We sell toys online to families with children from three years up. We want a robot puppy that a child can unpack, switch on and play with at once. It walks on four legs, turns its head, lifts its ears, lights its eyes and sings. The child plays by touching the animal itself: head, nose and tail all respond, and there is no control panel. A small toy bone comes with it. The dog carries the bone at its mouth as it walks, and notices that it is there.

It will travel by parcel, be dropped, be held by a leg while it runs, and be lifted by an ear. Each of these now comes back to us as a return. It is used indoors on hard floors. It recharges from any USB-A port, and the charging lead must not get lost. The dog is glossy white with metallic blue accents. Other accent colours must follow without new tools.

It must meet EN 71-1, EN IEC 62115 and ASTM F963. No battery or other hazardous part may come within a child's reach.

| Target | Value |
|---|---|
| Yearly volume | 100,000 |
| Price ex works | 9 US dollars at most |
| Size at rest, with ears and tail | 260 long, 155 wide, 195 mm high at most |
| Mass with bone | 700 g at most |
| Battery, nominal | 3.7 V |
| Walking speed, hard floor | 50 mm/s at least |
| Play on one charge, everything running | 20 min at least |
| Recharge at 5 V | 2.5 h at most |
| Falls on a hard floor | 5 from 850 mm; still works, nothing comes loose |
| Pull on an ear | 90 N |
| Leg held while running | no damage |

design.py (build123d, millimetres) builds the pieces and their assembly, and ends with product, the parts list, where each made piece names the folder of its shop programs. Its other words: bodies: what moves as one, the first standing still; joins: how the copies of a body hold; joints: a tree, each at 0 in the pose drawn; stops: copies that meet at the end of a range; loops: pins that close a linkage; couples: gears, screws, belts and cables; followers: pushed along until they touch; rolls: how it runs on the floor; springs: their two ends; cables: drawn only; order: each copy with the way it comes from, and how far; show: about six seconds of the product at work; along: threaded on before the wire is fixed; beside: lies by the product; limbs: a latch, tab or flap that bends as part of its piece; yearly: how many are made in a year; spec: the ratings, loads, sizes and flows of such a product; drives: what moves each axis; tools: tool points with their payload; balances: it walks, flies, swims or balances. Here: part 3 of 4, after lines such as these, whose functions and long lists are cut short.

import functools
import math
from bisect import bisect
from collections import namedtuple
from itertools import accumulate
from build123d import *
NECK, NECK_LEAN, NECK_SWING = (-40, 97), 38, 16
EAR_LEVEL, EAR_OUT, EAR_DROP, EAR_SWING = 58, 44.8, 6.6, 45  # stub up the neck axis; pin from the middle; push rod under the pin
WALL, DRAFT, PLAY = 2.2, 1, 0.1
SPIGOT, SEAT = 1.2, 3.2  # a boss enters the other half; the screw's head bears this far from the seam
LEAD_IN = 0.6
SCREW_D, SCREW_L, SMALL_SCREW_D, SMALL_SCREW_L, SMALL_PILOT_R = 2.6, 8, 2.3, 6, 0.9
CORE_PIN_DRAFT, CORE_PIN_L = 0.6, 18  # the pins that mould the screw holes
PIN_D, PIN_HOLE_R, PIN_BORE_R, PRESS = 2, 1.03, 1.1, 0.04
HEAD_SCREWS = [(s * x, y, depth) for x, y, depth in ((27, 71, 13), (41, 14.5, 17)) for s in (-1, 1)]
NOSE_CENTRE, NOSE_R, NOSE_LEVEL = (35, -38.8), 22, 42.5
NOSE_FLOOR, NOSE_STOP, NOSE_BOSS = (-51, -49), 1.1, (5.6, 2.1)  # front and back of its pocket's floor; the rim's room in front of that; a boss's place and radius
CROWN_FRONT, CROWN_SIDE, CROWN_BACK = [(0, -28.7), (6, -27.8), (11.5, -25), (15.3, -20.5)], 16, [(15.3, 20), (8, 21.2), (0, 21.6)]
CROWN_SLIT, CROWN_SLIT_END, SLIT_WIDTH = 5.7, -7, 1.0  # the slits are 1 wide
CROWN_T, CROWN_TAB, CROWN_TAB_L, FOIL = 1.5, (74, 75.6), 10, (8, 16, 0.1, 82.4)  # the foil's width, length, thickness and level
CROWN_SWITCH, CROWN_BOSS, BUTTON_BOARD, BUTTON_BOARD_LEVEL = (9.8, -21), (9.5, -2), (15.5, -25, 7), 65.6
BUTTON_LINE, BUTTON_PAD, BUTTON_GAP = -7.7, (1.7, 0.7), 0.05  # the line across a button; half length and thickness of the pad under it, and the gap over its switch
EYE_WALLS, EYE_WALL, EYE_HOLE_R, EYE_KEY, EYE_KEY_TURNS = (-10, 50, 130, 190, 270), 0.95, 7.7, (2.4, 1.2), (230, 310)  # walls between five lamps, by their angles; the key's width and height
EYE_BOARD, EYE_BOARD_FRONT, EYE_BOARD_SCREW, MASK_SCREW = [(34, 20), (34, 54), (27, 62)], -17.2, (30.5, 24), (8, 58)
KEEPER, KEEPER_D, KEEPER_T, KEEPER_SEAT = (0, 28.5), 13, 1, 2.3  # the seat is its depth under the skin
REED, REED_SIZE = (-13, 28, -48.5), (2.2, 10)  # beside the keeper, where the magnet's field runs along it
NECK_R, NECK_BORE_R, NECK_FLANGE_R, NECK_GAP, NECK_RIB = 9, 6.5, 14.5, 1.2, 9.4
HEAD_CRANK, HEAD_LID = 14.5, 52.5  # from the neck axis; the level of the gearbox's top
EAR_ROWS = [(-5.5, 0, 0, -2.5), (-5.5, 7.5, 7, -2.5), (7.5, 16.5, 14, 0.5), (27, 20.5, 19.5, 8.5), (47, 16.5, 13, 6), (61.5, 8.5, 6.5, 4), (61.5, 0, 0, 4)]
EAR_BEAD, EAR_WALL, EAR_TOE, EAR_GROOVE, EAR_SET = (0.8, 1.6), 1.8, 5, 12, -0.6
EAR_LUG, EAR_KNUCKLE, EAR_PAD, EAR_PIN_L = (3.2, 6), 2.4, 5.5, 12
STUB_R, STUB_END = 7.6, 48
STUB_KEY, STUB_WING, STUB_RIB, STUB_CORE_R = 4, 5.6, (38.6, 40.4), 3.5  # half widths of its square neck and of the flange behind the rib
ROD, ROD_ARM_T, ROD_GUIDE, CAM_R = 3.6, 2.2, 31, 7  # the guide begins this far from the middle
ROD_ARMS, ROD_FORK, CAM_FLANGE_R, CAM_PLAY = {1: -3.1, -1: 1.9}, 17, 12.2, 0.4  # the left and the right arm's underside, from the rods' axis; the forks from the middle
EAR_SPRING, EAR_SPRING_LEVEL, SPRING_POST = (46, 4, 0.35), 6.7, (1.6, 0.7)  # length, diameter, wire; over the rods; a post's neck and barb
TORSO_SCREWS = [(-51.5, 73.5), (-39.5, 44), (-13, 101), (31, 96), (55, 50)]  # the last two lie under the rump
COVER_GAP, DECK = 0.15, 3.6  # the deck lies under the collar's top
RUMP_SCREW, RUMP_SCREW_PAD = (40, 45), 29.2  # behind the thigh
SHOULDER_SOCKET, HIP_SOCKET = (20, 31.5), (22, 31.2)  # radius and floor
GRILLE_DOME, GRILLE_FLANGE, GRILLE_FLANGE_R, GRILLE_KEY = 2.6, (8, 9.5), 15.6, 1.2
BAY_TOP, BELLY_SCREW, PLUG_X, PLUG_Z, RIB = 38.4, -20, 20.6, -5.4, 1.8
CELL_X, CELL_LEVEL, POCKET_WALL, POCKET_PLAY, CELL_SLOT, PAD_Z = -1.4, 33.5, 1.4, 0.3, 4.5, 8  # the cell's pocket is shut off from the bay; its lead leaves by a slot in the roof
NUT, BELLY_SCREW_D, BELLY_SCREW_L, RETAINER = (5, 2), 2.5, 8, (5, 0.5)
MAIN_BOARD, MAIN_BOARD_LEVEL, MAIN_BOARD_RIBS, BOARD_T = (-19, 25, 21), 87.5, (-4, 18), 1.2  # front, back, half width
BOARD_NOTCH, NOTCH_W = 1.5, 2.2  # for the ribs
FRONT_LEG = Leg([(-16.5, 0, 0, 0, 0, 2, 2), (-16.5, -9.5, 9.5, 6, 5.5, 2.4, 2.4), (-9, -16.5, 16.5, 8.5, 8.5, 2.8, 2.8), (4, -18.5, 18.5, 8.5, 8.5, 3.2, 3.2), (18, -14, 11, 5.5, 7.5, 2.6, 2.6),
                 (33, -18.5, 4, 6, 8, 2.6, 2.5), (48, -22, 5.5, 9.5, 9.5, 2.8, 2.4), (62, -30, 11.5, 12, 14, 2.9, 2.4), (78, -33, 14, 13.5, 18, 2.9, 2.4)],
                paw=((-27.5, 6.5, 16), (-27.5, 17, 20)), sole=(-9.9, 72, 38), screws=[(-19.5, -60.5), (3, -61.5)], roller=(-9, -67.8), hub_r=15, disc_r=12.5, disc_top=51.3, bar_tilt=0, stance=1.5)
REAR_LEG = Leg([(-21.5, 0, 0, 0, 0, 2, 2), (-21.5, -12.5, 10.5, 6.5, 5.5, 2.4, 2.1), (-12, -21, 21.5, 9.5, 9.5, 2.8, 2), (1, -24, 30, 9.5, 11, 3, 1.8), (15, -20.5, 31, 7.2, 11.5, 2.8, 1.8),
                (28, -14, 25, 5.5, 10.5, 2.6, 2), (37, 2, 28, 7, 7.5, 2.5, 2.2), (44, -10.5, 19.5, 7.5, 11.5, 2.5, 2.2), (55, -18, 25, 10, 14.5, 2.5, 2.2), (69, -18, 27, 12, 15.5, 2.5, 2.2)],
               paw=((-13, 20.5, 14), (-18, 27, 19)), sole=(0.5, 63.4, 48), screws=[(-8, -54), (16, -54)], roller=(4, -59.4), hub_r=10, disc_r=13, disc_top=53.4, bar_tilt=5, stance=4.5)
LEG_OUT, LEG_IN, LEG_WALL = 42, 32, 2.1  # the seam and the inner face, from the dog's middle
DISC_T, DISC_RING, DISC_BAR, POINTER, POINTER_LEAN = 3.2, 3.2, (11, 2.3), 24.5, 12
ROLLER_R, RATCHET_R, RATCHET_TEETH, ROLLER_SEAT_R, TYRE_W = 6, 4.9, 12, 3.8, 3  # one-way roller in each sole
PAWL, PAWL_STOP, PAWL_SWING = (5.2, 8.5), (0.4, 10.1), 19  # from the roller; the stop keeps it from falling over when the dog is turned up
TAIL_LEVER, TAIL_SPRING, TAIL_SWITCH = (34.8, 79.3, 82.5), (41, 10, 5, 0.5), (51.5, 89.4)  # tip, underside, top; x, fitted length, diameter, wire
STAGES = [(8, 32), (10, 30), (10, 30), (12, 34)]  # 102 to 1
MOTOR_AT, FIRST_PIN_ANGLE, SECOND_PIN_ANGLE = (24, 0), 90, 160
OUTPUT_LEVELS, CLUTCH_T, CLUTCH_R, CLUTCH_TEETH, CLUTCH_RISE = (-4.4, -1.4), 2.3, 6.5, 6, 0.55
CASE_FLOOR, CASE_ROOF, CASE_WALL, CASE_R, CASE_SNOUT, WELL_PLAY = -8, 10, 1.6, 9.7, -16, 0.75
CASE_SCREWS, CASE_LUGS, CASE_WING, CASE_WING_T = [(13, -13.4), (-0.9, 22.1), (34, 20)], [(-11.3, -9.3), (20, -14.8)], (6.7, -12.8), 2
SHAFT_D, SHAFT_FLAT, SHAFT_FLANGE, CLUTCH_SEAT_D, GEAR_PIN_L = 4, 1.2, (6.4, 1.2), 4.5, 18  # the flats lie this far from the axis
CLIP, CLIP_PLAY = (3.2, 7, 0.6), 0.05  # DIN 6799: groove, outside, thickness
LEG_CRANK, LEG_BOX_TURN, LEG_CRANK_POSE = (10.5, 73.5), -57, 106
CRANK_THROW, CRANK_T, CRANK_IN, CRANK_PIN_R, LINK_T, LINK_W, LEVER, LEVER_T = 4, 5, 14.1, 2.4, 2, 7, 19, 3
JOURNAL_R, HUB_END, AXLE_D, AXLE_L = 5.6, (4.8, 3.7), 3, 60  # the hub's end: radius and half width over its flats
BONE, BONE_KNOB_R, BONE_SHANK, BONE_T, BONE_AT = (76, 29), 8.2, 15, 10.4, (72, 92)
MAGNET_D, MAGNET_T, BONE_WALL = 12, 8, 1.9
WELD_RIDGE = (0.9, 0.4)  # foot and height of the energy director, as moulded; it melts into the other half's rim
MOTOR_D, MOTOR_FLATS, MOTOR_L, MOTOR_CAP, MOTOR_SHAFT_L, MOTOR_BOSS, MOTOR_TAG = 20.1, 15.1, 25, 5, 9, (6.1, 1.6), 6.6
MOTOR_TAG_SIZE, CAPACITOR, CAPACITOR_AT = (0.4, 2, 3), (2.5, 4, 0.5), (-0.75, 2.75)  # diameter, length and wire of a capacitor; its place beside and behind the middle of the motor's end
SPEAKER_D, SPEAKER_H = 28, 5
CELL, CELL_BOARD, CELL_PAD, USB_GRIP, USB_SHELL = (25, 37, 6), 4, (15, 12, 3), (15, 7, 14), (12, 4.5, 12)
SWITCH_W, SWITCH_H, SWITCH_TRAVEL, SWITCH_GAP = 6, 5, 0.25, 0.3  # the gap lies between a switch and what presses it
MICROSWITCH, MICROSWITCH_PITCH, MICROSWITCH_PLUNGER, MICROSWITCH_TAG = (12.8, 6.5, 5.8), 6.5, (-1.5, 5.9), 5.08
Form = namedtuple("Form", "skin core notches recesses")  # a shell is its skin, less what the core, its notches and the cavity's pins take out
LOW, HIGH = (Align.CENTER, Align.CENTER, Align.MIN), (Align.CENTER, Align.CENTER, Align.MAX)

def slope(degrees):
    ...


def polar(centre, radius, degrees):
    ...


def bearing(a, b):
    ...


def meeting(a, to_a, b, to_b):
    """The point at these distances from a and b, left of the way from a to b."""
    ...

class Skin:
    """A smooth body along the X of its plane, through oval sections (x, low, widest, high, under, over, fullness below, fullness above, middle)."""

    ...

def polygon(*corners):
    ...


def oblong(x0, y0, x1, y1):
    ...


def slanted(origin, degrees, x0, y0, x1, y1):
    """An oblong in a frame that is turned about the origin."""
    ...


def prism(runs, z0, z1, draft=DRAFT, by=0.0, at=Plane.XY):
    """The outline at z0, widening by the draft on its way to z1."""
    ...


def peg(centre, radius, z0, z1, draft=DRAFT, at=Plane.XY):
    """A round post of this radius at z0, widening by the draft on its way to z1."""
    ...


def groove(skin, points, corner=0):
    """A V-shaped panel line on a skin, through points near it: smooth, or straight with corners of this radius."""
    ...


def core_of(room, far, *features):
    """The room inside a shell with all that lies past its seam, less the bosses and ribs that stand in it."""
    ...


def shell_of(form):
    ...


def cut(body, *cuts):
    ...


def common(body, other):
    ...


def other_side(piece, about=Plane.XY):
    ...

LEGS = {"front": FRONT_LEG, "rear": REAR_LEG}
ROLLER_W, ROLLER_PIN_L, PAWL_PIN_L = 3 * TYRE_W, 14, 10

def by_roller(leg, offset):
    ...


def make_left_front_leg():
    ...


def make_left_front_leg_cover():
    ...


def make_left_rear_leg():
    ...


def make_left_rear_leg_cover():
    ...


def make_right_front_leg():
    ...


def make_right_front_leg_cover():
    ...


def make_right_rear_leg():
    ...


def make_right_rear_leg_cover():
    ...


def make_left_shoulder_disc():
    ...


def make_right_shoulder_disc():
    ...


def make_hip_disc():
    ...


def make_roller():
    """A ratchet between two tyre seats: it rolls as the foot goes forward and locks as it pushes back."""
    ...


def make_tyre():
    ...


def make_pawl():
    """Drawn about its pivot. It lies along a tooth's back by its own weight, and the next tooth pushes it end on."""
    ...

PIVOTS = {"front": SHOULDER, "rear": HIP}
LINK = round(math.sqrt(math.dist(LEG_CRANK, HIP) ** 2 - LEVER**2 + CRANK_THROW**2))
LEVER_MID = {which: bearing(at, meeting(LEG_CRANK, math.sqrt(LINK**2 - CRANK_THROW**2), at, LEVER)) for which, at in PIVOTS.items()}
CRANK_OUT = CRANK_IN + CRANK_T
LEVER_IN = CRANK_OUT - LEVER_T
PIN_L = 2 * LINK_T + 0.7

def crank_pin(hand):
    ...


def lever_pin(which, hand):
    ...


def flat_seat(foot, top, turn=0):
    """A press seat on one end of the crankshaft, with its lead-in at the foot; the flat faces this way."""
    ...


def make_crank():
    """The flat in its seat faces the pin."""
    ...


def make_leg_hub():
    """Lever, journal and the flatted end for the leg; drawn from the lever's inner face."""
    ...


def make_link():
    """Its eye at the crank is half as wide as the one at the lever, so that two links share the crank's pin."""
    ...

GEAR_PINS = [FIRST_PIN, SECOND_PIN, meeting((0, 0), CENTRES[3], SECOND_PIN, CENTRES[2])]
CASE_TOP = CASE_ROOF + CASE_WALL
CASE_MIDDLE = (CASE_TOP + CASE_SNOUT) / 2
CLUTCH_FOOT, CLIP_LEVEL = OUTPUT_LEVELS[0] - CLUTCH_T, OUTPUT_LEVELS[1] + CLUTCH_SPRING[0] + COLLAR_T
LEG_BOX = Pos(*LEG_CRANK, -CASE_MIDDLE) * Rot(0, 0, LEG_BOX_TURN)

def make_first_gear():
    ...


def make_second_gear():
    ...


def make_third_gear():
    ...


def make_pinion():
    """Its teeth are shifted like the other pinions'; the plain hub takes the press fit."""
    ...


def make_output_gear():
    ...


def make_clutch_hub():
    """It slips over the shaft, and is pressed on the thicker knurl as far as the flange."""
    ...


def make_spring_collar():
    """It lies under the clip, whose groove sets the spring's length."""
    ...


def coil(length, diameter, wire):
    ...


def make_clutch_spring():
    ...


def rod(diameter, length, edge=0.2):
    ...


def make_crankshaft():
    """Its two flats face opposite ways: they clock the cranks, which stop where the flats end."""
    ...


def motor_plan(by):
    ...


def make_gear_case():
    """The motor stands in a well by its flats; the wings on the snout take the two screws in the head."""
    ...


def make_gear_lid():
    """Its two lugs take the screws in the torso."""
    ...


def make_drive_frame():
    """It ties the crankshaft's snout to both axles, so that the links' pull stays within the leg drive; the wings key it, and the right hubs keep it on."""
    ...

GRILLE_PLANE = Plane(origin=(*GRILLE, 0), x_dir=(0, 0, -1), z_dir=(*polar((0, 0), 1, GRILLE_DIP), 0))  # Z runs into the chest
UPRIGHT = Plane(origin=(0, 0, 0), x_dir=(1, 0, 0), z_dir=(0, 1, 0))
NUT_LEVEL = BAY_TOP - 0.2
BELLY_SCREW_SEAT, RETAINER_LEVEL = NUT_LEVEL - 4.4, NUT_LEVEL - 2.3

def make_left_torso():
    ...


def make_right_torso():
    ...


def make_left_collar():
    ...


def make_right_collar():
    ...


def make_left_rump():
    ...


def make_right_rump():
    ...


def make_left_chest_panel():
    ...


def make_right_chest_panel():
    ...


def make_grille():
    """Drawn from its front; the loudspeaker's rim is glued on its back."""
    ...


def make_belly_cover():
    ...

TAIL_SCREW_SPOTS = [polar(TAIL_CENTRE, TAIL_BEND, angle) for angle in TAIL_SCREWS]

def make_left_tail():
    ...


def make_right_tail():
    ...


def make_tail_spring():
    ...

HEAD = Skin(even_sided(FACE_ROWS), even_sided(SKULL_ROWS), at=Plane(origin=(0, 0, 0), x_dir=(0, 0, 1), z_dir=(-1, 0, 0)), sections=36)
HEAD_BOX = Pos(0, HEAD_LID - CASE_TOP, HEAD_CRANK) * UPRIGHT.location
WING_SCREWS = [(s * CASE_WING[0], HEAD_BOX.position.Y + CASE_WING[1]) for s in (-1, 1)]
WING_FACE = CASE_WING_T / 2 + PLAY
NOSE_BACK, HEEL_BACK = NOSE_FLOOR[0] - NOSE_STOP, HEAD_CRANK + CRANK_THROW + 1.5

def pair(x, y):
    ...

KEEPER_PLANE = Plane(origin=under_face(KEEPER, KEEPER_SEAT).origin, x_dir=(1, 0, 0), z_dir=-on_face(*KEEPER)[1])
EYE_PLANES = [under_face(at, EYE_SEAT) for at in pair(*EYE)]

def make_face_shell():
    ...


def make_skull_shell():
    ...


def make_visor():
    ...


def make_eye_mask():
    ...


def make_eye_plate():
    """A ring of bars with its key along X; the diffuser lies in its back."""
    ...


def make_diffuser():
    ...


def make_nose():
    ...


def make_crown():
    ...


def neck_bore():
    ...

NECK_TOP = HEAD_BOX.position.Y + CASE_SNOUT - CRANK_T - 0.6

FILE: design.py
def make_neck_post():
    """Keyed in the torso; the head turns on it, as the head's crank runs in its fork."""
    flanges = [(NECK_FLANGE_R - 1.5, -DECK - WALL - 2.4, -DECK - WALL - 0.2), (NECK_FLANGE_R, -DECK, 0), (NECK_FLANGE_R - 1.5, WALL + 0.25, WALL + 2.4)]
    reach, groove = HEAD_CRANK + CRANK_THROW + CRANK_PIN_R + 1, CRANK_PIN_R + PLAY
    with BuildPart() as post:
        with BuildSketch():
            profile = [(0, flanges[0][1])]
            for radius, foot, top in flanges:
                lean = (radius - NECK_R) * slope(3)
                profile += [(NECK_R, foot), (radius, foot + lean), (radius, top - lean), (NECK_R, top)]
            Polygon(*profile, (NECK_R, NECK_TOP - 0.3), (NECK_BORE_R - 0.5, NECK_TOP), (0, NECK_TOP), align=None)
        revolve(axis=Axis.Y)
        with BuildSketch(UPRIGHT.offset(-DECK - WALL / 2)) as keys:
            Rectangle(2 * (NECK_R + 3), 2.5)
            chamfer(keys.vertices(), LEAD_IN)
        extrude(amount=WALL / 2 + 0.6, both=True)
        add(prism(oblong(-groove - 2.6, NECK_TOP - PIN_L - 2, groove + 2.6, NECK_TOP - 0.3), reach, 0))
        add(prism(oblong(-groove, NECK_TOP - PIN_L + 0.1, groove, NECK_TOP + 1), HEAD_CRANK - CRANK_THROW - groove - PLAY, reach + 1), mode=Mode.SUBTRACT)
        add(neck_bore(), mode=Mode.SUBTRACT)
    return post.part


def cam_flange():
    """Its two faces, on the gearbox's shaft."""
    axis = EAR_LEVEL - HEAD_BOX.position.Y
    return axis + ROD_ARMS[1] + ROD_ARM_T + CAM_PLAY, axis + ROD_ARMS[-1] - CAM_PLAY


def make_ear_cam():
    """Two eccentrics, one for each ear; the flange between them keeps each push rod on its own."""
    (under, over), foot, height = cam_flange(), CASE_MIDDLE + CRANK_IN, ROD_ARM_T + CAM_PLAY + 0.3
    with BuildPart() as cam:
        add([peg((0, 0), CAM_R - CRANK_THROW - PLAY / 2, foot, under, 0), peg((0, 0), CAM_FLANGE_R, under, over, 0)])
        for s, level in ((1, under), (-1, over)):
            add(peg((s * CRANK_THROW, 0), CAM_R, level, level - s * height, 0))
            add(peg((s * (CRANK_THROW + 2.4), 0), CAM_R / 2 - 0.5, level, level - s * height, DRAFT), mode=Mode.SUBTRACT)
        add(flat_seat(foot, over + height, 90), mode=Mode.SUBTRACT)
    return cam.part


def push_rod(hand):
    """Drawn about its eccentric. The spring pushes it out and the cam draws it in, so an ear that is pressed down gives way."""
    tip, post, (neck, barb) = EAR_OUT + EAR_PAD + CRANK_THROW, EAR_SPRING[0] / 2 - CRANK_THROW, SPRING_POST
    foot, bend, heel, end = ROD_ARMS[hand], CRANK_THROW + 1 - ROD_GUIDE, CAM_R + 3, ROD_FORK + CRANK_THROW + RIB
    edge = HEAD_CRANK - CRANK_THROW - CAM_R - 0.3
    plan = [(bend, ROD / 2), (bend, -ROD / 2), (heel, -ROD / 2), (post + neck, HEAD_CRANK - 2.5), (post + neck, HEAD_CRANK + 1.5), (end, HEAD_CRANK + 2.5), (end, HEEL_BACK), (CAM_R, HEEL_BACK), (CAM_R, edge), (bend + 6, edge), (bend + 4, ROD / 2)]

    def block(x0, x1, half, y0, y1, draft):
        return prism(oblong(hand * x0, -HEAD_CRANK - half, hand * x1, -HEAD_CRANK + half), y0, y1, draft, 0, UPRIGHT)

    with BuildPart() as push:
        add(prism(polygon(*((hand * x, -z) for x, z in plan)), foot, foot + ROD_ARM_T, 0, 0, UPRIGHT))
        with Locations((hand * (ROD / 2 - tip), 0, 0)):
            Box(tip + bend + 4 - ROD / 2, ROD, ROD, align=(Align.MIN if hand > 0 else Align.MAX, Align.CENTER, Align.CENTER))
            Sphere(ROD / 2 - 0.02, rotation=(0, 90, 0))
        add(prism(oblong(hand * bend, -ROD / 2, hand * (bend + 4), ROD / 2), 0, foot + ROD_ARM_T / 2, 0, 0, UPRIGHT))
        add(block(post - 1.2, post + neck, 2.2, foot + ROD_ARM_T, EAR_SPRING_LEVEL - EAR_SPRING[1] / 2 - 0.2, -DRAFT))
        add(block(post, post + neck, 2, foot + ROD_ARM_T, EAR_SPRING_LEVEL - 0.4, -DRAFT))
        add(block(post + 1.5 * PLAY, post + neck - 1.5 * PLAY, neck / 2, EAR_SPRING_LEVEL - 0.4, EAR_SPRING_LEVEL + 0.5, 0))
        add(block(post + 1.5 * PLAY, post + neck + barb, neck / 2, EAR_SPRING_LEVEL + 0.5, EAR_SPRING_LEVEL + 1.5, 0))
    return push.part


def make_left_push_rod():
    return push_rod(1)


def make_right_push_rod():
    return push_rod(-1)


def make_ear_spring():
    return coil(*EAR_SPRING)


# ======== Ears: each hangs on a pin in a stub that stands out of the head, and a push rod lifts it ========

EAR_PLANE = Plane(origin=(EAR_SET, 0, 0), x_dir=(0, -1, 0), z_dir=(-math.sin(math.radians(EAR_TOE)), 0, math.cos(math.radians(EAR_TOE))))

EAR = Skin([(down, -half, 0, half, dome, dome, 2, 2, middle) for down, half, dome, middle in EAR_ROWS], at=EAR_PLANE, sections=26)


def behind_ear(by):
    """All that lies behind the ear's curved rim, moved outward by so much."""
    line = [Vector(row[0], -60, row[8] + by) for row in (EAR.row(0.06 + 0.088 * k) for k in range(11))]
    ends = [line[-1], line[-1] + Vector(60, 0, 0), Vector(line[-1].X + 60, -60, -60), Vector(line[0].X - 60, -60, -60), line[0] - Vector(60, 0, 0), line[0]]
    rim = Wire([Edge.make_spline(line[1:-1]), Edge.make_line(line[-2], ends[1]), *(Edge.make_line(a, b) for a, b in zip(ends[1:4], ends[2:5])), Edge.make_line(ends[4], line[1])])
    return Solid.extrude(EAR_PLANE * Face(rim), EAR_PLANE.y_dir * 120)


def ear_pin_hole():
    """The pin goes in from behind, through the rim, and is tight in both lugs."""
    with BuildPart() as hole:
        add([peg((0, 0), PIN_D / 2 - PRESS / 2, -EAR_LUG[1] - 0.3, EAR_LUG[1] + 1, 0, Plane.YZ), peg((0, 0), PIN_D / 2 + 0.15, EAR_LUG[1] + 0.3, 45, 0, Plane.YZ)])
    return hole.part


def make_ear_pin():
    """Knurled under both lugs."""
    return rod(PIN_D, EAR_PIN_L)


@functools.cache
def ear_form():
    stations = (0.03, 0.08, 0.15, 0.25, 0.37, 0.5, 0.63, 0.75, 0.85, 0.92, 0.97)
    edge = [(EAR.row(0)[0], 0, EAR.row(0)[8]), *(EAR.spot(t, 0) for t in stations), (EAR.row(1)[0], 0, EAR.row(1)[8]), *(EAR.spot(t, math.pi) for t in stations[::-1])]
    rim = [tuple(EAR_PLANE.from_local_coords(p))[:2] for p in edge]
    with BuildPart() as skin:
        add(EAR.body())
        add(common(prism([rim], -8, 14, -DRAFT, EAR_BEAD[0] + 0.1), behind_ear(0.3 + EAR_BEAD[1])))
    features = [prism(oblong(-RIB / 2, -16, RIB / 2, -3.5), EAR_PAD, 30)]
    for s in (-1, 1):
        with BuildPart() as lug:
            with BuildSketch(Plane.YZ):
                Circle(EAR_KNUCKLE - 0.2)
                Polygon((-EAR_KNUCKLE + 0.2, 0), (EAR_KNUCKLE - 0.2, 0), (EAR_KNUCKLE + 0.4, 20), (-EAR_KNUCKLE - 0.4, 20), align=None)
            extrude(amount=s * 2 * EAR_LUG[1])
            add(prism(oblong(s * (EAR_LUG[0] + PLAY), -5, s * EAR_LUG[1], 5), -3, 22), mode=Mode.INTERSECT)
        features.append(lug.part)
    line = [groove(EAR, EAR.girth(EAR_PLANE.from_local_coords((EAR_GROOVE, 0, 2.5)), EAR_PLANE.y_dir, EAR_PLANE.z_dir, range(10, 171, 20)))]
    return Form(skin.part, core_of(EAR.body(EAR_WALL), behind_ear(0.3), *features), [], line)


@functools.cache
def make_left_ear():
    return cut(shell_of(ear_form()), ear_pin_hole())


def make_right_ear():
    return other_side(make_left_ear())


def stub_bore():
    """The square guide for the push rod, and the hollow round it."""
    with BuildPart() as bore:
        with BuildSketch(Plane.XY.offset(ROD_GUIDE - 0.5)):
            Rectangle(ROD + 2 * PLAY, ROD + 2 * PLAY, rotation=NECK_LEAN)
        extrude(amount=30, taper=-CORE_PIN_DRAFT)
        with BuildSketch(Plane.XY.offset(STUB_RIB[1] + 2.2)):
            Circle(STUB_R - 1.6)
            Circle(STUB_CORE_R, mode=Mode.SUBTRACT)
            with Locations((0, STUB_R + 1.5)):
                Rectangle(2 * STUB_R, 2 * STUB_R, mode=Mode.SUBTRACT)
        extrude(amount=10, taper=-DRAFT)
    return bore.part


def stub_key(half_width, start, end):
    """Square to the head's seam; the two corners next to the mould's parting are cut off."""
    reach = STUB_KEY / math.cos(math.radians(NECK_LEAN))
    return common(prism(slanted((0, 0), NECK_LEAN, -half_width, -STUB_KEY, half_width, STUB_KEY), start, end, 0), prism(oblong(-STUB_R, -reach, STUB_R, reach), start, end, 0))


@functools.cache
def make_left_ear_stub():
    """Drawn from the left about its axis, from the dog's middle."""
    inner, outer = STUB_RIB[0] - PLAY / 2, STUB_RIB[1] + PLAY / 2
    with BuildPart() as stub:
        with BuildSketch(Plane.XZ):
            for foot, top in ((inner - 1.5, inner), (outer, STUB_END)):
                lean = (STUB_R - STUB_CORE_R + 1) * slope(3)
                Polygon((0, foot), (STUB_CORE_R - 1, foot), (STUB_R, foot + lean), (STUB_R, top - lean), (STUB_CORE_R - 1, top), (0, top), align=None)
        revolve(axis=Axis.Z)
        add(cut(peg((0, 0), STUB_R + 1, inner - 2, inner, 0), stub_key(STUB_WING, inner - 2, inner)), mode=Mode.SUBTRACT)
        add(stub_key(STUB_KEY, inner - 0.5, outer + 0.5))
        side = ROD / 2 + 1.05  # the guide reaches in over the gearbox
        add(common(peg((0, 0), STUB_CORE_R, ROD_GUIDE, inner - 1, 0), prism(slanted((0, 0), NECK_LEAN, -side, -side, side, side), ROD_GUIDE - 1, inner, 0)))
        for s in (-1, 1):  # room for the ear's lugs
            with Locations((s * (EAR_LUG[0] - PLAY + 5), EAR_DROP - EAR_KNUCKLE + 4.7, EAR_OUT - EAR_KNUCKLE + 4.7)):
                Box(10, 10, 10, mode=Mode.SUBTRACT)
        add(peg((EAR_DROP, EAR_OUT), EAR_KNUCKLE, -EAR_LUG[0] + PLAY, EAR_LUG[0] - PLAY, 0, Plane.YZ))
        add([peg((EAR_DROP, EAR_OUT), PIN_BORE_R, -8, 8, 0, Plane.YZ), stub_bore()], mode=Mode.SUBTRACT)
    return stub.part


def make_right_ear_stub():
    return other_side(make_left_ear_stub())


# ======== Bone: two like halves, welded round a magnet ========

BONE_KNOBS = [(s * (BONE[0] / 2 - BONE_KNOB_R), t * (BONE[1] / 2 - BONE_KNOB_R)) for s in (-1, 1) for t in (-1, 1)]


def make_bone_half():
    with BuildSketch() as plan:
        Rectangle(BONE[0] - 2 * BONE_KNOB_R, BONE_SHANK)
        with Locations(*BONE_KNOBS):
            Circle(BONE_KNOB_R)
        fillet(plan.vertices().filter_by(lambda v: abs(abs(v.Y) - BONE_SHANK / 2) < 0.01 or abs(v.Y) < 0.01), 2.5)
    with BuildSketch() as hollow:
        offset(plan.sketch, -BONE_WALL)
    with BuildSketch() as ridge:  # each half has it along one side
        offset(plan.sketch, -(BONE_WALL - WELD_RIDGE[0]) / 2)
        offset(plan.sketch, -(BONE_WALL + WELD_RIDGE[0]) / 2, mode=Mode.SUBTRACT)
        Rectangle(*BONE, align=(Align.CENTER, Align.MIN), mode=Mode.INTERSECT)
    with BuildPart() as half:
        extrude(plan.sketch, BONE_T / 2, taper=2)
        fillet(half.faces().sort_by(Axis.Z)[-1].edges(), 1.5)
        extrude(hollow.sketch, BONE_T / 2 - BONE_WALL, taper=2, mode=Mode.SUBTRACT)
        extrude(ridge.sketch, -WELD_RIDGE[1], taper=45)
        add([peg((0, 0), MAGNET_D / 2 + 1.1, 0, BONE_T / 2 - BONE_WALL + 2 * PLAY), *(peg(at, 2, 0, BONE_T / 2 - 1) for at in BONE_KNOBS)])
        add(peg((0, 0), MAGNET_D / 2 + 1.7 * PLAY, 0, MAGNET_T / 2 + 1.5 * PLAY, -DRAFT), mode=Mode.SUBTRACT)
        add([peg(at, 0.95, 0, -2, 0) for at in BONE_KNOBS if at[1] > 0])
        add([peg(at, 1, 0, 2.8, 0) for at in BONE_KNOBS if at[1] < 0], mode=Mode.SUBTRACT)
    return half.part


def make_keeper():
    """A steel disc in the muzzle, for the bone's magnet."""
    with BuildPart() as keeper:
        Cylinder(KEEPER_D / 2, KEEPER_T, align=LOW)
    return keeper.part


# ======== Boards, bare; their parts stand on the side that Z points to ========

def bare_board(corners, holes=(), notches=()):
    with BuildPart() as board:
        with BuildSketch() as plan:
            Polygon(*corners, align=None)
            for at, d in holes:
                with Locations(at):
                    Circle(d / 2, mode=Mode.SUBTRACT)
            for at in notches:
                with Locations(at):
                    RectangleRounded(NOTCH_W, 2 * BOARD_NOTCH, 0.5, mode=Mode.SUBTRACT)
        extrude(plan.sketch, BOARD_T, dir=(0, 0, 1))
    return board.part


def board_corners(x0, y0, x1, y1):
    return [(x0, y0), (x1, y0), (x1, y1), (x0, y1)]


MAIN_BOARD_PLAN = (board_corners(MAIN_BOARD[0], -MAIN_BOARD[2], MAIN_BOARD[1], MAIN_BOARD[2]), [], [(x, s * MAIN_BOARD[2]) for x in MAIN_BOARD_RIBS for s in (-1, 1)])
EYE_BOARD_PLAN = ([*EYE_BOARD, *((-x, y) for x, y in EYE_BOARD[::-1])], [*((at, 2.8) for at in pair(*EYE_BOARD_SCREW)), *((at, 2.5) for at in pair(*MASK_SCREW))], [])
BUTTON_BOARD_PLAN = (board_corners(-BUTTON_BOARD[0], -BUTTON_BOARD[2], BUTTON_BOARD[0], -BUTTON_BOARD[1]), [(at, 2.5) for at in pair(CROWN_BOSS[0], -CROWN_BOSS[1])], [])


def make_main_board():
    return bare_board(*MAIN_BOARD_PLAN)


def make_eye_board():
    return bare_board(*EYE_BOARD_PLAN)


def make_button_board():
    return bare_board(*BUTTON_BOARD_PLAN)


# ======== Bought parts ========

def pan_screw(diameter, length, head, height, collar=0.0):
    """With a cross recess; a collar makes it a washer-head screw."""
    r, tip = diameter / 2, 0.8 * diameter if diameter != BELLY_SCREW_D else 0.3
    with BuildPart() as screw:
        with BuildSketch(Plane.XZ):
            with BuildLine():
                rim = [(collar / 2, 0), (collar / 2, 0.5), (head / 2, 0.5)] if collar else [(head / 2, 0)]
                Polyline((head / 3, height), (0, height), (0, -length), (0.25 if tip > 1 else r - tip, -length), (r, tip - length), (r, 0), *rim, (head / 2, 0.55 * height))
                RadiusArc((head / 2, 0.55 * height), (head / 3, height), -head / 3)
            make_face()
        revolve(axis=Axis.Z)
        with BuildSketch(Plane.XY.offset(height)):
            Rectangle(diameter, 0.6)
            Rectangle(0.6, diameter)
        extrude(amount=-0.6 * height, mode=Mode.SUBTRACT)
    return screw.part


def make_screw():
    return pan_screw(SCREW_D, SCREW_L, 4.9, 2.16)


def make_small_screw():
    return pan_screw(SMALL_SCREW_D, SMALL_SCREW_L, 4.4, 1.91)


def make_link_screw():
    return pan_screw(SMALL_SCREW_D, SMALL_SCREW_L, 4.2, 1.9, 6.4)


def make_belly_screw():
    return pan_screw(BELLY_SCREW_D, BELLY_SCREW_L, 5, 2.1)


def make_screw_retainer():
    """It grips the belly screw's thread behind the cover, so that the screw stays in it."""
    with BuildPart() as washer:
        Cylinder(RETAINER[0] / 2, RETAINER[1], align=LOW)
        Cylinder(BELLY_SCREW_D / 2 - PRESS / 2, RETAINER[1], align=LOW, mode=Mode.SUBTRACT)
    return washer.part


def make_nut():
    with BuildPart() as nut:
        with BuildSketch():
            RegularPolygon(NUT[0] / 2, 6, major_radius=False)
            Circle(BELLY_SCREW_D / 2, mode=Mode.SUBTRACT)
        extrude(amount=NUT[1])
    return nut.part


def make_gear_pin():
    return rod(PIN_D, GEAR_PIN_L)


def make_roller_pin():
    return rod(PIN_D, ROLLER_PIN_L)


def make_pawl_pin():
    return rod(PIN_D, PAWL_PIN_L)


def make_axle():
    return rod(AXLE_D, AXLE_L, 0.3)


def make_shaft_clip():
    groove, outside, thickness = CLIP
    with BuildPart() as clip:
        with BuildSketch():
            Circle(outside / 2)
            Circle(groove / 2, mode=Mode.SUBTRACT)
            Rectangle(outside, 0.85 * groove, align=(Align.MIN, Align.CENTER), mode=Mode.SUBTRACT)
        extrude(amount=thickness)
    return clip.part


def make_magnet():
    return rod(MAGNET_D, MAGNET_T, 0.15)


def make_motor():
    with BuildPart() as motor:
        extrude(motor_plan(0), MOTOR_CAP - MOTOR_L)
        fillet(motor.faces().sort_by(Axis.Z)[-1].edges(), 0.9)
        with BuildSketch(Plane.XY.offset(MOTOR_CAP - MOTOR_L)):
            add(motor_plan(-0.5))
        extrude(amount=-MOTOR_CAP)
        Cylinder(MOTOR_BOSS[0] / 2, MOTOR_BOSS[1], align=LOW)
        Cylinder(PIN_D / 2 + 0.02, 2 * MOTOR_BOSS[1] + 2, mode=Mode.SUBTRACT)
        with Locations((0, 0, -MOTOR_L)):
            Cylinder(MOTOR_BOSS[0] / 2, 1.5, align=HIGH)
            with Locations(*pair(MOTOR_TAG, 0)):
                Box(*MOTOR_TAG_SIZE, align=HIGH)
    return motor.part


def make_motor_shaft():
    with BuildPart() as shaft:
        add(peg((0, 0), PIN_D / 2, -MOTOR_BOSS[1] - 0.9, MOTOR_SHAFT_L, 0))
        chamfer(shaft.edges().group_by(Axis.Z)[-1], 0.2)
    return shaft.part


def make_capacitor():
    """It quenches the sparks of the brushes; its wires are cut to fit between the motor's tags."""
    diameter, length, wire = CAPACITOR
    with BuildPart() as capacitor:
        Cylinder(diameter / 2, length)
        fillet(capacitor.edges().filter_by(GeomType.CIRCLE), 0.7)
        Cylinder(wire / 2, 2 * MOTOR_TAG - MOTOR_TAG_SIZE[0])
    return capacitor.part


def make_loudspeaker():
    """Its rim lies on z = 0 and the sound goes to +z."""
    r = SPEAKER_D / 2
    with BuildPart() as speaker:
        with BuildSketch(Plane.XZ):
            Polygon((0, -1), (4.8, -1.9), (r - 4.5, -0.5), (r - 2, -0.4), (r - 2, 0), (r, 0), (r, -1.1), (r - 2.4, -1.1), (r - 2.7, -3.1), (6.75, -3.1), (6.75, -SPEAKER_H), (0, -SPEAKER_H), align=None)
        revolve(axis=Axis.Z)
        with Locations((0, -8.9, -3.1)):
            Box(5, 3.6, 0.8, align=HIGH)
    return speaker.part


def make_cell():
    """A pouch with its protection board under tape at one end."""
    width, length, thickness = CELL
    with BuildPart() as cell:
        with Locations((0, -CELL_BOARD / 2, 0)):
            Box(width, length - CELL_BOARD, thickness, align=LOW)
        fillet(cell.edges().filter_by(Axis.Y), 0.3 * thickness)
        with Locations((0, (length - CELL_BOARD) / 2, 0.1 * thickness)):
            Box(width - 4, CELL_BOARD, 0.8 * thickness, align=LOW)
    return cell.part


def make_cell_pad():
    """Self-adhesive foam on the cell, which the roof of the pocket squeezes."""
    with BuildPart() as pad:
        Box(*CELL_PAD, align=LOW)
    return pad.part


def make_usb_plug():
    """A USB-A plug: the shell is 12 by 4.5."""
    with BuildPart() as plug:
        Box(*USB_GRIP)
        fillet(plug.edges().filter_by(Axis.Z), 1.5)
        with Locations((0, 0, USB_GRIP[2] / 2)):
            Box(*USB_SHELL, align=LOW)
        with Locations((0, 0.95, USB_GRIP[2] / 2 + 3)):
            Box(USB_SHELL[0] - 0.6, 2, USB_SHELL[2], align=LOW, mode=Mode.SUBTRACT)
    return plug.part


def make_switch_body():
    with BuildPart() as body:
        Box(SWITCH_W, SWITCH_W, 3.5, align=LOW)
        with GridLocations(SWITCH_W + 1, 4.5, 2, 2):
            Box(2, 0.7, 0.3, align=LOW)
        with Locations((0, 0, 3.5)):
            Cylinder(1.85, 2 * (0.8 + SWITCH_TRAVEL), mode=Mode.SUBTRACT)
    return body.part


def make_switch_button():
    with BuildPart() as button:
        add(peg((0, 0), 1.75, 2.7, SWITCH_H, 0))
        chamfer(button.edges().group_by(Axis.Z)[-1], 0.15)
    return button.part


def make_microswitch():
    """About the middle of its two holes; the plunger points to +y."""
    length, height, thickness = MICROSWITCH
    with BuildPart() as case:
        with Locations((0, height / 2 - 1.5, 0)):
            Box(length, height, thickness)
        chamfer(case.edges().filter_by(Axis.Z), 0.4)
        with Locations(*pair(MICROSWITCH_PITCH / 2, 0)):
            Cylinder(PIN_D / 2, thickness, mode=Mode.SUBTRACT)
        add(peg((MICROSWITCH_PLUNGER[0], 0), 0.85, height - 3.4, height, 0, UPRIGHT), mode=Mode.SUBTRACT)
        with Locations(*((k * MICROSWITCH_TAG, -3.25, 0) for k in (-1, 0, 1))):
            Box(0.5, 3.5, 1.2)
    return case.part


def make_microswitch_plunger():
    with BuildPart() as plunger:
        add(peg((MICROSWITCH_PLUNGER[0], 0), 0.8, MICROSWITCH[1] - 2.7, MICROSWITCH_PLUNGER[1], 0, UPRIGHT))
        fillet(plunger.edges().group_by(Axis.Y)[-1], 0.3)
    return plunger.part


def make_reed_switch():
    with BuildPart() as reed:
        Cylinder(REED_SIZE[0] / 2, REED_SIZE[1])
        fillet(reed.edges().filter_by(GeomType.CIRCLE), 0.7)
        Cylinder(0.25, REED_SIZE[1] + 5)
    return reed.part


def make_touch_foil():
    with BuildPart() as foil:
        Box(*FOIL[:3], align=HIGH)
    return foil.part


# ======== Where the pieces lie ========

SIDE = Plane.XZ.location
ON_HEAD = Plane(origin=(NECK[0], 0, NECK[1]), x_dir=(0, 1, 0), z_dir=(math.cos(math.radians(NECK_LEAN)), 0, math.sin(math.radians(NECK_LEAN)))).location
OVER = Rot(180, 0, 0)
HANDS = {"left": 1, "right": -1}
CORNERS = [(side, which) for side in HANDS for which in LEGS]
BOXES = {"leg": SIDE * LEG_BOX, "head": ON_HEAD * HEAD_BOX}
GEAR_AXES = [MOTOR_AT, *GEAR_PINS, (0, 0)]
EAR_STUB = polar(NECK, EAR_LEVEL, NECK_LEAN + 90)
ON_GRILLE = SIDE * GRILLE_PLANE.location
ON_BELLY = SIDE * UPRIGHT.location
ON_EYE_BOARD = ON_HEAD * Pos(0, 0, EYE_BOARD_FRONT + BOARD_T) * Rot(0, 180, 0)
ON_BUTTON_BOARD = ON_HEAD * UPRIGHT.location * Pos(0, 0, BUTTON_BOARD_LEVEL - BOARD_T)
SWITCH_SPOTS = [ON_EYE_BOARD * Pos(0, NOSE_LEVEL, BOARD_T), *(ON_BUTTON_BOARD * Pos(x, -y, BOARD_T) for x, y in pair(*CROWN_SWITCH))]
ON_EAR_SPRING = ON_HEAD * Pos(-EAR_SPRING[0] / 2, EAR_LEVEL + EAR_SPRING_LEVEL, HEAD_CRANK) * Rot(0, 90, 0)
ON_TAIL_SWITCH = SIDE * Pos(*TAIL_SWITCH) * OVER


def flank(at, out, hand=1, turn=0.0):
    """A place on the left or right flank, with Z pointing outward."""
    return SIDE * Pos(*at, hand * out) * Rot(0, 0, turn) * (OVER if hand < 0 else Pos())


def lever_turn(side, which):
    return bearing(PIVOTS[which], lever_pin(which, HANDS[side]))


def on_leg(side, which, at=(0, 0), out=0.0):
    turn = lever_turn(side, which) - LEVER_MID[which] - LEGS[which].stance
    return SIDE * Pos(*PIVOTS[which]) * Rot(0, 0, turn) * Pos(*at, HANDS[side] * out)


def on_link(side, which):
    """The front link's thin eye lies next to the crank, and the rear one's beyond it."""
    hand, start = HANDS[side], crank_pin(HANDS[side])
    place = flank(start, CRANK_OUT + 2 * PLAY, hand, bearing(start, lever_pin(which, hand)))
    return place if which == "front" else place * Pos(0, 0, 2 * LINK_T + 2 * PLAY) * OVER


def gear_turns():
    """How far each of motor and gears is turned, so that its teeth mesh with the next."""
    turns = [0.0]
    for k in (3, 2, 1, 0):
        line, (pinion, wheel) = bearing(GEAR_AXES[k], GEAR_AXES[k + 1]), STAGES[k]
        turns.insert(0, line + (180 - wheel * (turns[0] - line - 180)) / pinion)
    return turns


def in_boxes(*places):
    return [box * place for box in BOXES.values() for place in places]


def on_gear(k):
    return in_boxes(Pos(*GEAR_AXES[k]) * Rot(0, 0, gear_turns()[k]))


def on_ear(side):
    return SIDE * Pos(EAR_STUB[0], EAR_STUB[1] + EAR_DROP, HANDS[side] * EAR_OUT)


def outward(side):
    return OVER if side == "right" else Pos()


def inward(side):
    return OVER if side == "left" else Pos()


if __name__ == "__main__":
    screw, small_screw, link_screw, ear_pin, gear_pin = make_screw(), make_small_screw(), make_link_screw(), make_ear_pin(), make_gear_pin()
    gear_case, gear_lid, motor, motor_shaft, capacitor, pinion = make_gear_case(), make_gear_lid(), make_motor(), make_motor_shaft(), make_capacitor(), make_pinion()
    first_gear, second_gear, third_gear, output_gear = make_first_gear(), make_second_gear(), make_third_gear(), make_output_gear()
    crankshaft, clutch_hub, clutch_spring, spring_collar, crank = make_crankshaft(), make_clutch_hub(), make_clutch_spring(), make_spring_collar(), make_crank()
    shaft_clip, leg_hub, link, axle, hip_disc = make_shaft_clip(), make_leg_hub(), make_link(), make_axle(), make_hip_disc()
    roller, tyre, roller_pin, pawl, pawl_pin = make_roller(), make_tyre(), make_roller_pin(), make_pawl(), make_pawl_pin()
    eye_plate, diffuser, switch_body, switch_button, bone_half = make_eye_plate(), make_diffuser(), make_switch_body(), make_switch_button(), make_bone_half()
    assembly = Compound(children=[
        SIDE * make_left_torso(),  # Left torso-1
        SIDE * make_right_torso(),  # Right torso-1
        *[flank(at, SEAT, -1) * screw for at in TORSO_SCREWS],  # Torso screw
        SIDE * make_left_collar(),  # Left collar-1
        SIDE * make_right_collar(),  # Right collar-1
        SIDE * make_left_rump(),  # Left rump-1
        SIDE * make_right_rump(),  # Right rump-1
        *[flank(RUMP_SCREW, HIP_SOCKET[1], hand) * screw for hand in HANDS.values()],  # Rump screw
        ON_GRILLE * make_left_chest_panel(),  # Left chest panel-1
        ON_GRILLE * make_right_chest_panel(),  # Right chest panel-1
        ON_GRILLE * make_grille(),  # Grille-1
        ON_GRILLE * Pos(0, 0, GRILLE_FLANGE[1]) * Rot(0, 180, 0) * make_loudspeaker(),  # Loudspeaker-1
        ON_BELLY * make_belly_cover(),  # Belly cover-1
        ON_BELLY * Pos(BELLY_SCREW, 0, BELLY_SCREW_SEAT) * OVER * make_belly_screw(),  # Belly screw-1
        ON_BELLY * Pos(BELLY_SCREW, 0, NUT_LEVEL) * Rot(0, 0, 90) * make_nut(),  # Nut-1
        ON_BELLY * Pos(BELLY_SCREW, 0, RETAINER_LEVEL) * make_screw_retainer(),  # Screw retainer-1
        ON_BELLY * Pos(CELL_X + CELL_SLOT / 2, -PAD_Z, CELL_LEVEL + CELL[2]) * make_cell_pad(),  # Cell pad-1
        ON_BELLY * Pos(CELL_X, 0, CELL_LEVEL) * Rot(0, 0, 180) * make_cell(),  # Cell-1
        SIDE * Pos(PLUG_X, BAY_TOP - 2 * PLAY - USB_GRIP[1] / 2, PLUG_Z) * make_usb_plug(),  # USB plug-1
        ON_BELLY * Pos(0, 0, MAIN_BOARD_LEVEL) * make_main_board(),  # Main board-1
        SIDE * make_left_tail(),  # Left tail-1
        SIDE * make_right_tail(),  # Right tail-1
        *[flank(at, SEAT, -1) * screw for at in TAIL_SCREW_SPOTS],  # Tail screw
        ON_BELLY * Pos(TAIL_SPRING[0], 0, TAIL_LEVER[2]) * make_tail_spring(),  # Tail spring-1
        ON_TAIL_SWITCH * make_microswitch(),  # Microswitch-1
        ON_TAIL_SWITCH * make_microswitch_plunger(),  # Microswitch plunger-1
        *[at * gear_case for at in in_boxes(Pos())],  # Gear case
        *[at * gear_lid for at in in_boxes(Pos())],  # Gear lid
        *[at * screw for at in in_boxes(*(Pos(*at, CASE_TOP) for at in CASE_SCREWS))],  # Case screw
        *[at * gear_pin for at in in_boxes(*(Pos(*at, CASE_FLOOR) for at in GEAR_PINS))],  # Gear pin
        *[at * motor for at in in_boxes(Pos(*MOTOR_AT))],  # Motor
        *[at * motor_shaft for at in on_gear(0)],  # Motor shaft
        *[at * capacitor for at in in_boxes(Pos(*MOTOR_AT, -MOTOR_L) * Pos(0, CAPACITOR_AT[0], -CAPACITOR_AT[1]) * Rot(0, 90, 0))],  # Motor capacitor
        *[at * pinion for at in on_gear(0)],  # Pinion
        *[at * first_gear for at in on_gear(1)],  # First gear
        *[at * second_gear for at in on_gear(2)],  # Second gear
        *[at * third_gear for at in on_gear(3)],  # Third gear
        *[at * output_gear for at in on_gear(4)],  # Output gear
        *[at * clutch_hub for at in on_gear(4)],  # Clutch hub
        *[at * clutch_spring for at in in_boxes(Pos(0, 0, OUTPUT_LEVELS[1]))],  # Clutch spring
        *[at * spring_collar for at in on_gear(4)],  # Spring collar
        *[at * shaft_clip for at in in_boxes(Pos(0, 0, CLIP_LEVEL))],  # Shaft clip
        *[box * Rot(0, 0, turn) * crankshaft for box, turn in zip(BOXES.values(), (LEG_CRANK_POSE - LEG_BOX_TURN, 90))],  # Crankshaft
        *[at * crank for at in (flank(LEG_CRANK, CRANK_IN, 1, LEG_CRANK_POSE), flank(LEG_CRANK, CRANK_IN, -1, LEG_CRANK_POSE + 180), BOXES["head"] * Pos(0, 0, CASE_MIDDLE - CRANK_IN) * Rot(0, 0, -90) * OVER)],  # Crank
        *[at * screw for at in (*(BOXES["leg"] * Pos(*at, CASE_ROOF) * OVER for at in CASE_LUGS), *(ON_HEAD * Pos(*at, HEAD_CRANK - WING_FACE) * OVER for at in WING_SCREWS))],  # Drive screw
        BOXES["leg"] * make_drive_frame(),  # Drive frame-1
        *[flank(at, -AXLE_L / 2) * axle for at in PIVOTS.values()],  # Axle
        *[flank(PIVOTS[which], LEVER_IN, HANDS[side], lever_turn(side, which)) * leg_hub for side, which in CORNERS],  # Leg hub
        *[on_link(side, which) * link for side, which in CORNERS],  # Link
        *[flank(lever_pin(which, HANDS[side]), CRANK_OUT + PIN_L, HANDS[side]) * link_screw for side, which in CORNERS],  # Lever screw
        *[flank(crank_pin(hand), CRANK_OUT + PIN_L, hand) * link_screw for hand in HANDS.values()],  # Crank screw
        on_leg("left", "front") * make_left_front_leg(),  # Left front leg-1
        on_leg("left", "front") * make_left_front_leg_cover(),  # Left front leg cover-1
        on_leg("left", "rear") * make_left_rear_leg(),  # Left rear leg-1
        on_leg("left", "rear") * make_left_rear_leg_cover(),  # Left rear leg cover-1
        on_leg("right", "front") * make_right_front_leg(),  # Right front leg-1
        on_leg("right", "front") * make_right_front_leg_cover(),  # Right front leg cover-1
        on_leg("right", "rear") * make_right_rear_leg(),  # Right rear leg-1
        on_leg("right", "rear") * make_right_rear_leg_cover(),  # Right rear leg cover-1
        *[on_leg(side, which, at, LEG_OUT - SEAT) * inward(side) * screw for side, which in CORNERS for at in LEGS[which].screws],  # Leg screw
        *[on_leg(side, which, out=LEG_OUT + 2) * outward(side) * screw for side, which in CORNERS],  # Hub screw
        on_leg("left", "front", out=FRONT_LEG.disc_top - DISC_T) * make_left_shoulder_disc(),  # Left shoulder disc-1
        on_leg("right", "front", out=FRONT_LEG.disc_top - DISC_T) * make_right_shoulder_disc(),  # Right shoulder disc-1
        *[on_leg(side, "rear", out=REAR_LEG.disc_top - DISC_T) * Rot(0, 0, REAR_LEG.bar_tilt) * outward(side) * hip_disc for side in HANDS],  # Hip disc
        *[on_leg(side, which, LEGS[which].roller, LEG_OUT) * roller for side, which in CORNERS],  # Roller
        *[on_leg(side, which, LEGS[which].roller, LEG_OUT + s * TYRE_W) * tyre for side, which in CORNERS for s in (-1, 1)],  # Tyre
        *[on_leg(side, which, LEGS[which].roller, LEG_OUT) * Pos(0, 0, -ROLLER_PIN_L / 2) * roller_pin for side, which in CORNERS],  # Roller pin
        *[on_leg(side, which, by_roller(LEGS[which], PAWL), LEG_OUT) * pawl for side, which in CORNERS],  # Pawl
        *[on_leg(side, which, by_roller(LEGS[which], PAWL), LEG_OUT) * Pos(0, 0, -PAWL_PIN_L / 2) * pawl_pin for side, which in CORNERS],  # Pawl pin
        ON_HEAD * make_neck_post(),  # Neck post-1
        ON_HEAD * make_face_shell(),  # Face shell-1
        ON_HEAD * make_skull_shell(),  # Skull shell-1

        *[ON_HEAD * Pos(x, y, SEAT) * screw for x, y, _ in HEAD_SCREWS],  # Head screw
        ON_HEAD * make_visor(),  # Visor-1
        ON_HEAD * make_eye_mask(),  # Eye mask-1
        *[ON_HEAD * seat.location * diffuser for seat in EYE_PLANES],  # Diffuser
        *[ON_HEAD * seat.location * Rot(0, 0, turn) * eye_plate for seat, turn in zip(EYE_PLANES, EYE_KEY_TURNS)],  # Eye plate
        ON_EYE_BOARD * make_eye_board(),  # Eye board-1
        *[ON_EYE_BOARD * Pos(*at) * OVER * screw for at in pair(*EYE_BOARD_SCREW)],  # Board screw
        *[ON_EYE_BOARD * Pos(*at) * OVER * small_screw for at in pair(*MASK_SCREW)],  # Mask screw
        ON_HEAD * make_nose(),  # Nose-1
        *[ON_HEAD * Pos(*at, NOSE_FLOOR[1]) * link_screw for at in pair(NOSE_BOSS[0], NOSE_LEVEL)],  # Nose screw
        ON_HEAD * KEEPER_PLANE.location * make_keeper(),  # Keeper-1
        ON_HEAD * Pos(*REED) * Rot(0, 90, 0) * make_reed_switch(),  # Reed switch-1
        ON_HEAD * make_crown(),  # Crown-1
        ON_HEAD * UPRIGHT.location * Pos(0, 0, FOIL[3]) * make_touch_foil(),  # Touch foil-1
        ON_BUTTON_BOARD * make_button_board(),  # Button board-1
        *[ON_BUTTON_BOARD * Pos(x, -y) * OVER * small_screw for x, y in pair(*CROWN_BOSS)],  # Crown screw
        *[at * switch_body for at in SWITCH_SPOTS],  # Switch
        *[at * switch_button for at in SWITCH_SPOTS],  # Switch button
        BOXES["head"] * make_ear_cam(),  # Ear cam-1
        ON_HEAD * Pos(CRANK_THROW, EAR_LEVEL, 0) * make_left_push_rod(),  # Left push rod-1
        ON_HEAD * Pos(-CRANK_THROW, EAR_LEVEL, 0) * make_right_push_rod(),  # Right push rod-1
        ON_EAR_SPRING * make_ear_spring(),  # Ear spring-1
        SIDE * Pos(*EAR_STUB) * make_left_ear_stub(),  # Left ear stub-1
        SIDE * Pos(*EAR_STUB) * make_right_ear_stub(),  # Right ear stub-1
        on_ear("left") * make_left_ear(),  # Left ear-1
        on_ear("right") * make_right_ear(),  # Right ear-1
        *[on_ear(side) * Rot(0, 90, 0) * Pos(0, 0, -EAR_PIN_L / 2) * ear_pin for side in HANDS],  # Ear pin
        *[Pos(*BONE_AT, BONE_T / 2) * Rot(turn, 0, 0) * bone_half for turn in (180, 0)],  # Bone half
        Pos(*BONE_AT, (BONE_T - MAGNET_T) / 2) * make_magnet(),  # Magnet-1
    ])


# ======== The product ========

def spot(place, point=(0, 0, 0)):
    return [round(v, 3) for v in (place * Pos(*point)).position]


def heading(place, way=(0, 0, 1)):
    return [round(b - a, 5) for a, b in zip(place.position, (place * Pos(*way)).position)]


def copies(name, first, last=None):
    return [f"{name}-{k}" for k in range(first, (last or first) + 1)]


def one_each(*names, number=1):
    return [f"{name}-{number}" for name in names]


def hinge(name, on, place, moves=None, **more):
    return {"name": name, "type": "hinge", "on": on, "moves": moves or name, "at": spot(place), "axis": heading(place), **more}


def slide(name, on, place, travel, **more):
    return {"name": name, "type": "slide", "on": on, "moves": name, "at": spot(place), "axis": heading(place), "range": [0, travel], **more}


def put(names, way=None, travel=30):
    return {"put": [names] if isinstance(names, str) else names, **({"from": list(way), "travel": travel} if way else {})}


def against(way):
    return [-v for v in way]


def made(names, material, finish, **more):
    return {name: {"folder": name.lower().replace(" ", "_"), "material": material, "finish": finish, **more} for name in names}


def bought(names, what, **more):
    return {name: {"bought": what, **more} for name in names}


def lead(d, colours, row, *runs, tags=None, twist=0):
    """Wires side by side through (body, place, points). At the socket, where they end, they lie in this row; tags are where each begins."""
    points = [(body, Vector(spot(place, p))) for body, place, run in runs for p in run]
    spots = [p for _, p in points]
    ways = [(((b - p).normalized() + (p - a).normalized()) if a != p != b else b - a).normalized() for a, p, b in zip([spots[0], *spots], spots, [*spots[1:], spots[-1]])]
    rows = [Vector(row)]
    for way in ways[::-1]:
        rows.insert(0, (rows[0] - way * rows[0].dot(way)).normalized())
    rows = [across.rotate(Axis((0, 0, 0), way), twist * min(1, (len(ways) - 1 - k) / 4)) for k, (across, way) in enumerate(zip(rows, ways))]
    wires = []
    for k, colour in enumerate(colours):
        through = [[body, spot(Pos(p + across * d * (k - (len(colours) - 1) / 2))), spot(Pos(way))] for (body, p), way, across in zip(points, ways, rows)]
        if tags:
            through[0][1] = sorted((spot(runs[0][1], tag) for tag in tags), key=lambda tag: rows[1].dot(Vector(tag)))[k]
        wires.append({"d": d, "finish": f"{colour} plastic", "through": through})
    return wires


def swing(side, which):
    """The ends of a leg's stroke, from its pose."""
    now = lever_turn(side, which)
    return sorted(round(bearing(PIVOTS[which], meeting(LEG_CRANK, LINK + s * CRANK_THROW, PIVOTS[which], LEVER)) - now, 2) for s in (-1, 1))


def crown_button(name, side):
    root, (x0, x1) = CROWN_SLIT_END - 0.5, sorted((side * CROWN_SLIT, side * (CROWN_SIDE + 1)))
    a, b = (HEAD.hit((x, EAR_LEVEL, root), (0, 1, 0), CROWN_T / 2)[0] for x in (x0, x1))
    return {"name": name, "of": "Crown-1", "box": [[x0, BUTTON_BOARD_LEVEL, -32], [x1, 90, root]], "at": spot(ON_HEAD, (a + b) / 2), "axis": heading(ON_HEAD, (a - b).normalized()), "range": [0, round(math.degrees((BUTTON_GAP + SWITCH_TRAVEL) / (root - CROWN_SWITCH[1] + 1.3)), 2)]}


LEFT, RIGHT, UP, DOWN, AFT = (0, -1, 0), (0, 1, 0), (0, 0, 1), (0, 0, -1), (1, 0, 0)
SIDEWAYS, JOINT_OF = {"left": LEFT, "right": RIGHT}, {"front": "shoulder", "rear": "hip"}
HEAD_BACK, NECK_UP, INTO_CHEST = heading(ON_HEAD), heading(ON_HEAD, (0, 1, 0)), heading(ON_GRILLE)
GEARS = ["motor", "first gear", "second gear", "third gear", "crank"]
DRIVERS, WHEELS = ["Pinion", "First gear", "Second gear", "Third gear"], ["First gear", "Second gear", "Third gear", "Output gear"]
ON_SHAFT = ["Crankshaft", "Clutch hub", "Output gear", "Clutch spring", "Spring collar", "Shaft clip"]  # the output gear is loose on the shaft, and slips on the clutch's ramps when a hand holds the dog
WHITE, BLUE, BLACK = "#f4f4f6 plastic", "#1238c8 paint", "#101012 plastic"
MOTOR = "small brushed DC motor 130, 3.7 V, 13000 rpm"
SWITCHES, PRESS_STROKE = {"power switch": "Nose-1", "song switch": "song button", "music switch": "music button"}, SWITCH_GAP + SWITCH_TRAVEL
RATIO = math.prod(wheel / pinion for pinion, wheel in STAGES)

pieces = {
    **made(["Left torso", "Right torso", "Belly cover", "Grille", "Left tail", "Right tail", "Face shell", "Skull shell", "Crown", "Neck post", "Left ear", "Right ear", "Left ear stub", "Right ear stub", "Bone half"], "ABS", WHITE),
    **made([f"{side.title()} {which} leg{part}" for side, which in CORNERS for part in ("", " cover")], "ABS", WHITE),
    **made(["Left collar", "Right collar", "Left rump", "Right rump", "Left shoulder disc", "Right shoulder disc", "Hip disc"], "ABS", BLUE),
    **made(["Left chest panel", "Right chest panel", "Nose", "Eye mask", "Eye plate"], "ABS", BLACK),
    **made(["Gear case", "Gear lid", "Drive frame"], "acetal (POM)", "#d9d6c8 plastic"),
    **made(["Pinion", *WHEELS, "Clutch hub", "Spring collar", "Crank", "Link", "Leg hub", "Roller", "Pawl", "Ear cam", "Left push rod", "Right push rod"], "acetal (POM)", "#f1ecdc plastic"),
    **made(["Visor"], "PC", "#140a50 clear plastic"),
    **made(["Diffuser"], "PET", "#20b4ff plastic"),
    **made(["Tyre"], "TPE", "light grey rubber"),
    **made(["Cell pad"], "foam", "dark grey foam"),
    **made(["Crankshaft", "Ear pin"], "cold-heading steel C10C", "nickel"),
    **made(["Keeper"], "galvanised steel DX51D", "zinc steel"),
    **made(["Clutch spring", "Tail spring", "Ear spring"], "spring steel", "steel"),
    **made(["Main board", "Eye board", "Button board"], "FR4", "green"),
    **bought(["Torso screw", "Rump screw", "Tail screw", "Case screw", "Drive screw", "Leg screw", "Hub screw", "Head screw", "Board screw"], f"TAPPING {SCREW_D}x{SCREW_L}"),
    **bought(["Mask screw", "Crown screw"], f"TAPPING {SMALL_SCREW_D}x{SMALL_SCREW_L}"),
    **bought(["Lever screw", "Crank screw", "Nose screw"], "washer-head tapping screw 2.3 x 6", material="steel", finish="nickel", grams=0.4, threads=[{"male": True, "d": SMALL_SCREW_D, "pitch": -1, "from": [0, 0, 0], "to": [0, 0, -SMALL_SCREW_L]}]),
    **bought(["Belly screw"], f"ISO7045 M{BELLY_SCREW_D}x{BELLY_SCREW_L}"),
    **bought(["Nut"], f"ISO4032 M{BELLY_SCREW_D}"),
    **bought(["Gear pin"], f"ISO2338 {PIN_D}x{GEAR_PIN_L}"),
    **bought(["Roller pin"], f"ISO2338 {PIN_D}x{ROLLER_PIN_L}"),
    **bought(["Pawl pin"], f"ISO2338 {PIN_D}x{PAWL_PIN_L}"),
    **bought(["Axle"], f"ISO2338 {AXLE_D}x{AXLE_L}"),
    **bought(["Shaft clip"], f"DIN6799 {CLIP[0]}"),
    **bought(["Magnet"], f"MAGNET {MAGNET_D}x{MAGNET_T}"),
    **bought(["Motor"], MOTOR, material="steel", finish="zinc steel", grams=16.6),
    **bought(["Motor shaft"], MOTOR, material="steel", finish="steel", grams=0.27),
    **bought(["Motor capacitor"], "axial ceramic capacitor, 100 nF, 50 V, X7R", material="ceramic", finish="yellow plastic", grams=0.1),
    **bought(["Loudspeaker"], "film-cone loudspeaker, 28 across and 5 deep, 8 ohm, 0.5 W", material="zinc steel", finish="blackened steel", grams=5.5),
    **bought(["Cell"], "lithium pouch cell 602535, 3.7 V, 0.5 Ah, 10 C, with a 5 A protection board, thermistor and an 80 mm lead with JST XH plug", material="cell in aluminium foil", finish="aluminium", grams=11),
    **bought(["Screw retainer"], f"retaining washer for M{BELLY_SCREW_D}, {RETAINER[0]} x {RETAINER[1]}, nylon", material="pa6", finish="white plastic", grams=0.01),
    **bought(["USB plug"], "USB plug, USB-A, moulded on a 2 mm charging lead, 1 A", material="pvc", finish="black plastic", grams=4),
    **bought(["Switch"], "tactile switch 6 x 6 x 5, surface mount, 1.6 N", material="pa6", finish="black plastic", grams=0.25),
    **bought(["Switch button"], "tactile switch 6 x 6 x 5, surface mount, 1.6 N", material="pom", finish="grey plastic", grams=0.03),
    **bought(["Microswitch"], "snap-action microswitch, 12.8 long, with solder tags, 1 A", material="pbt", finish="black plastic", grams=0.5),
    **bought(["Microswitch plunger"], "snap-action microswitch, 12.8 long, with solder tags, 1 A", material="pbt", finish="red plastic", grams=0.01),
    **bought(["Reed switch"], "reed switch 2.2 x 10, normally open, 0.5 A", material="glass", finish="clear", grams=0.1),
    **bought(["Touch foil"], "self-adhesive copper foil tape, 8 wide", material="copper", finish="copper", grams=0.1),
}
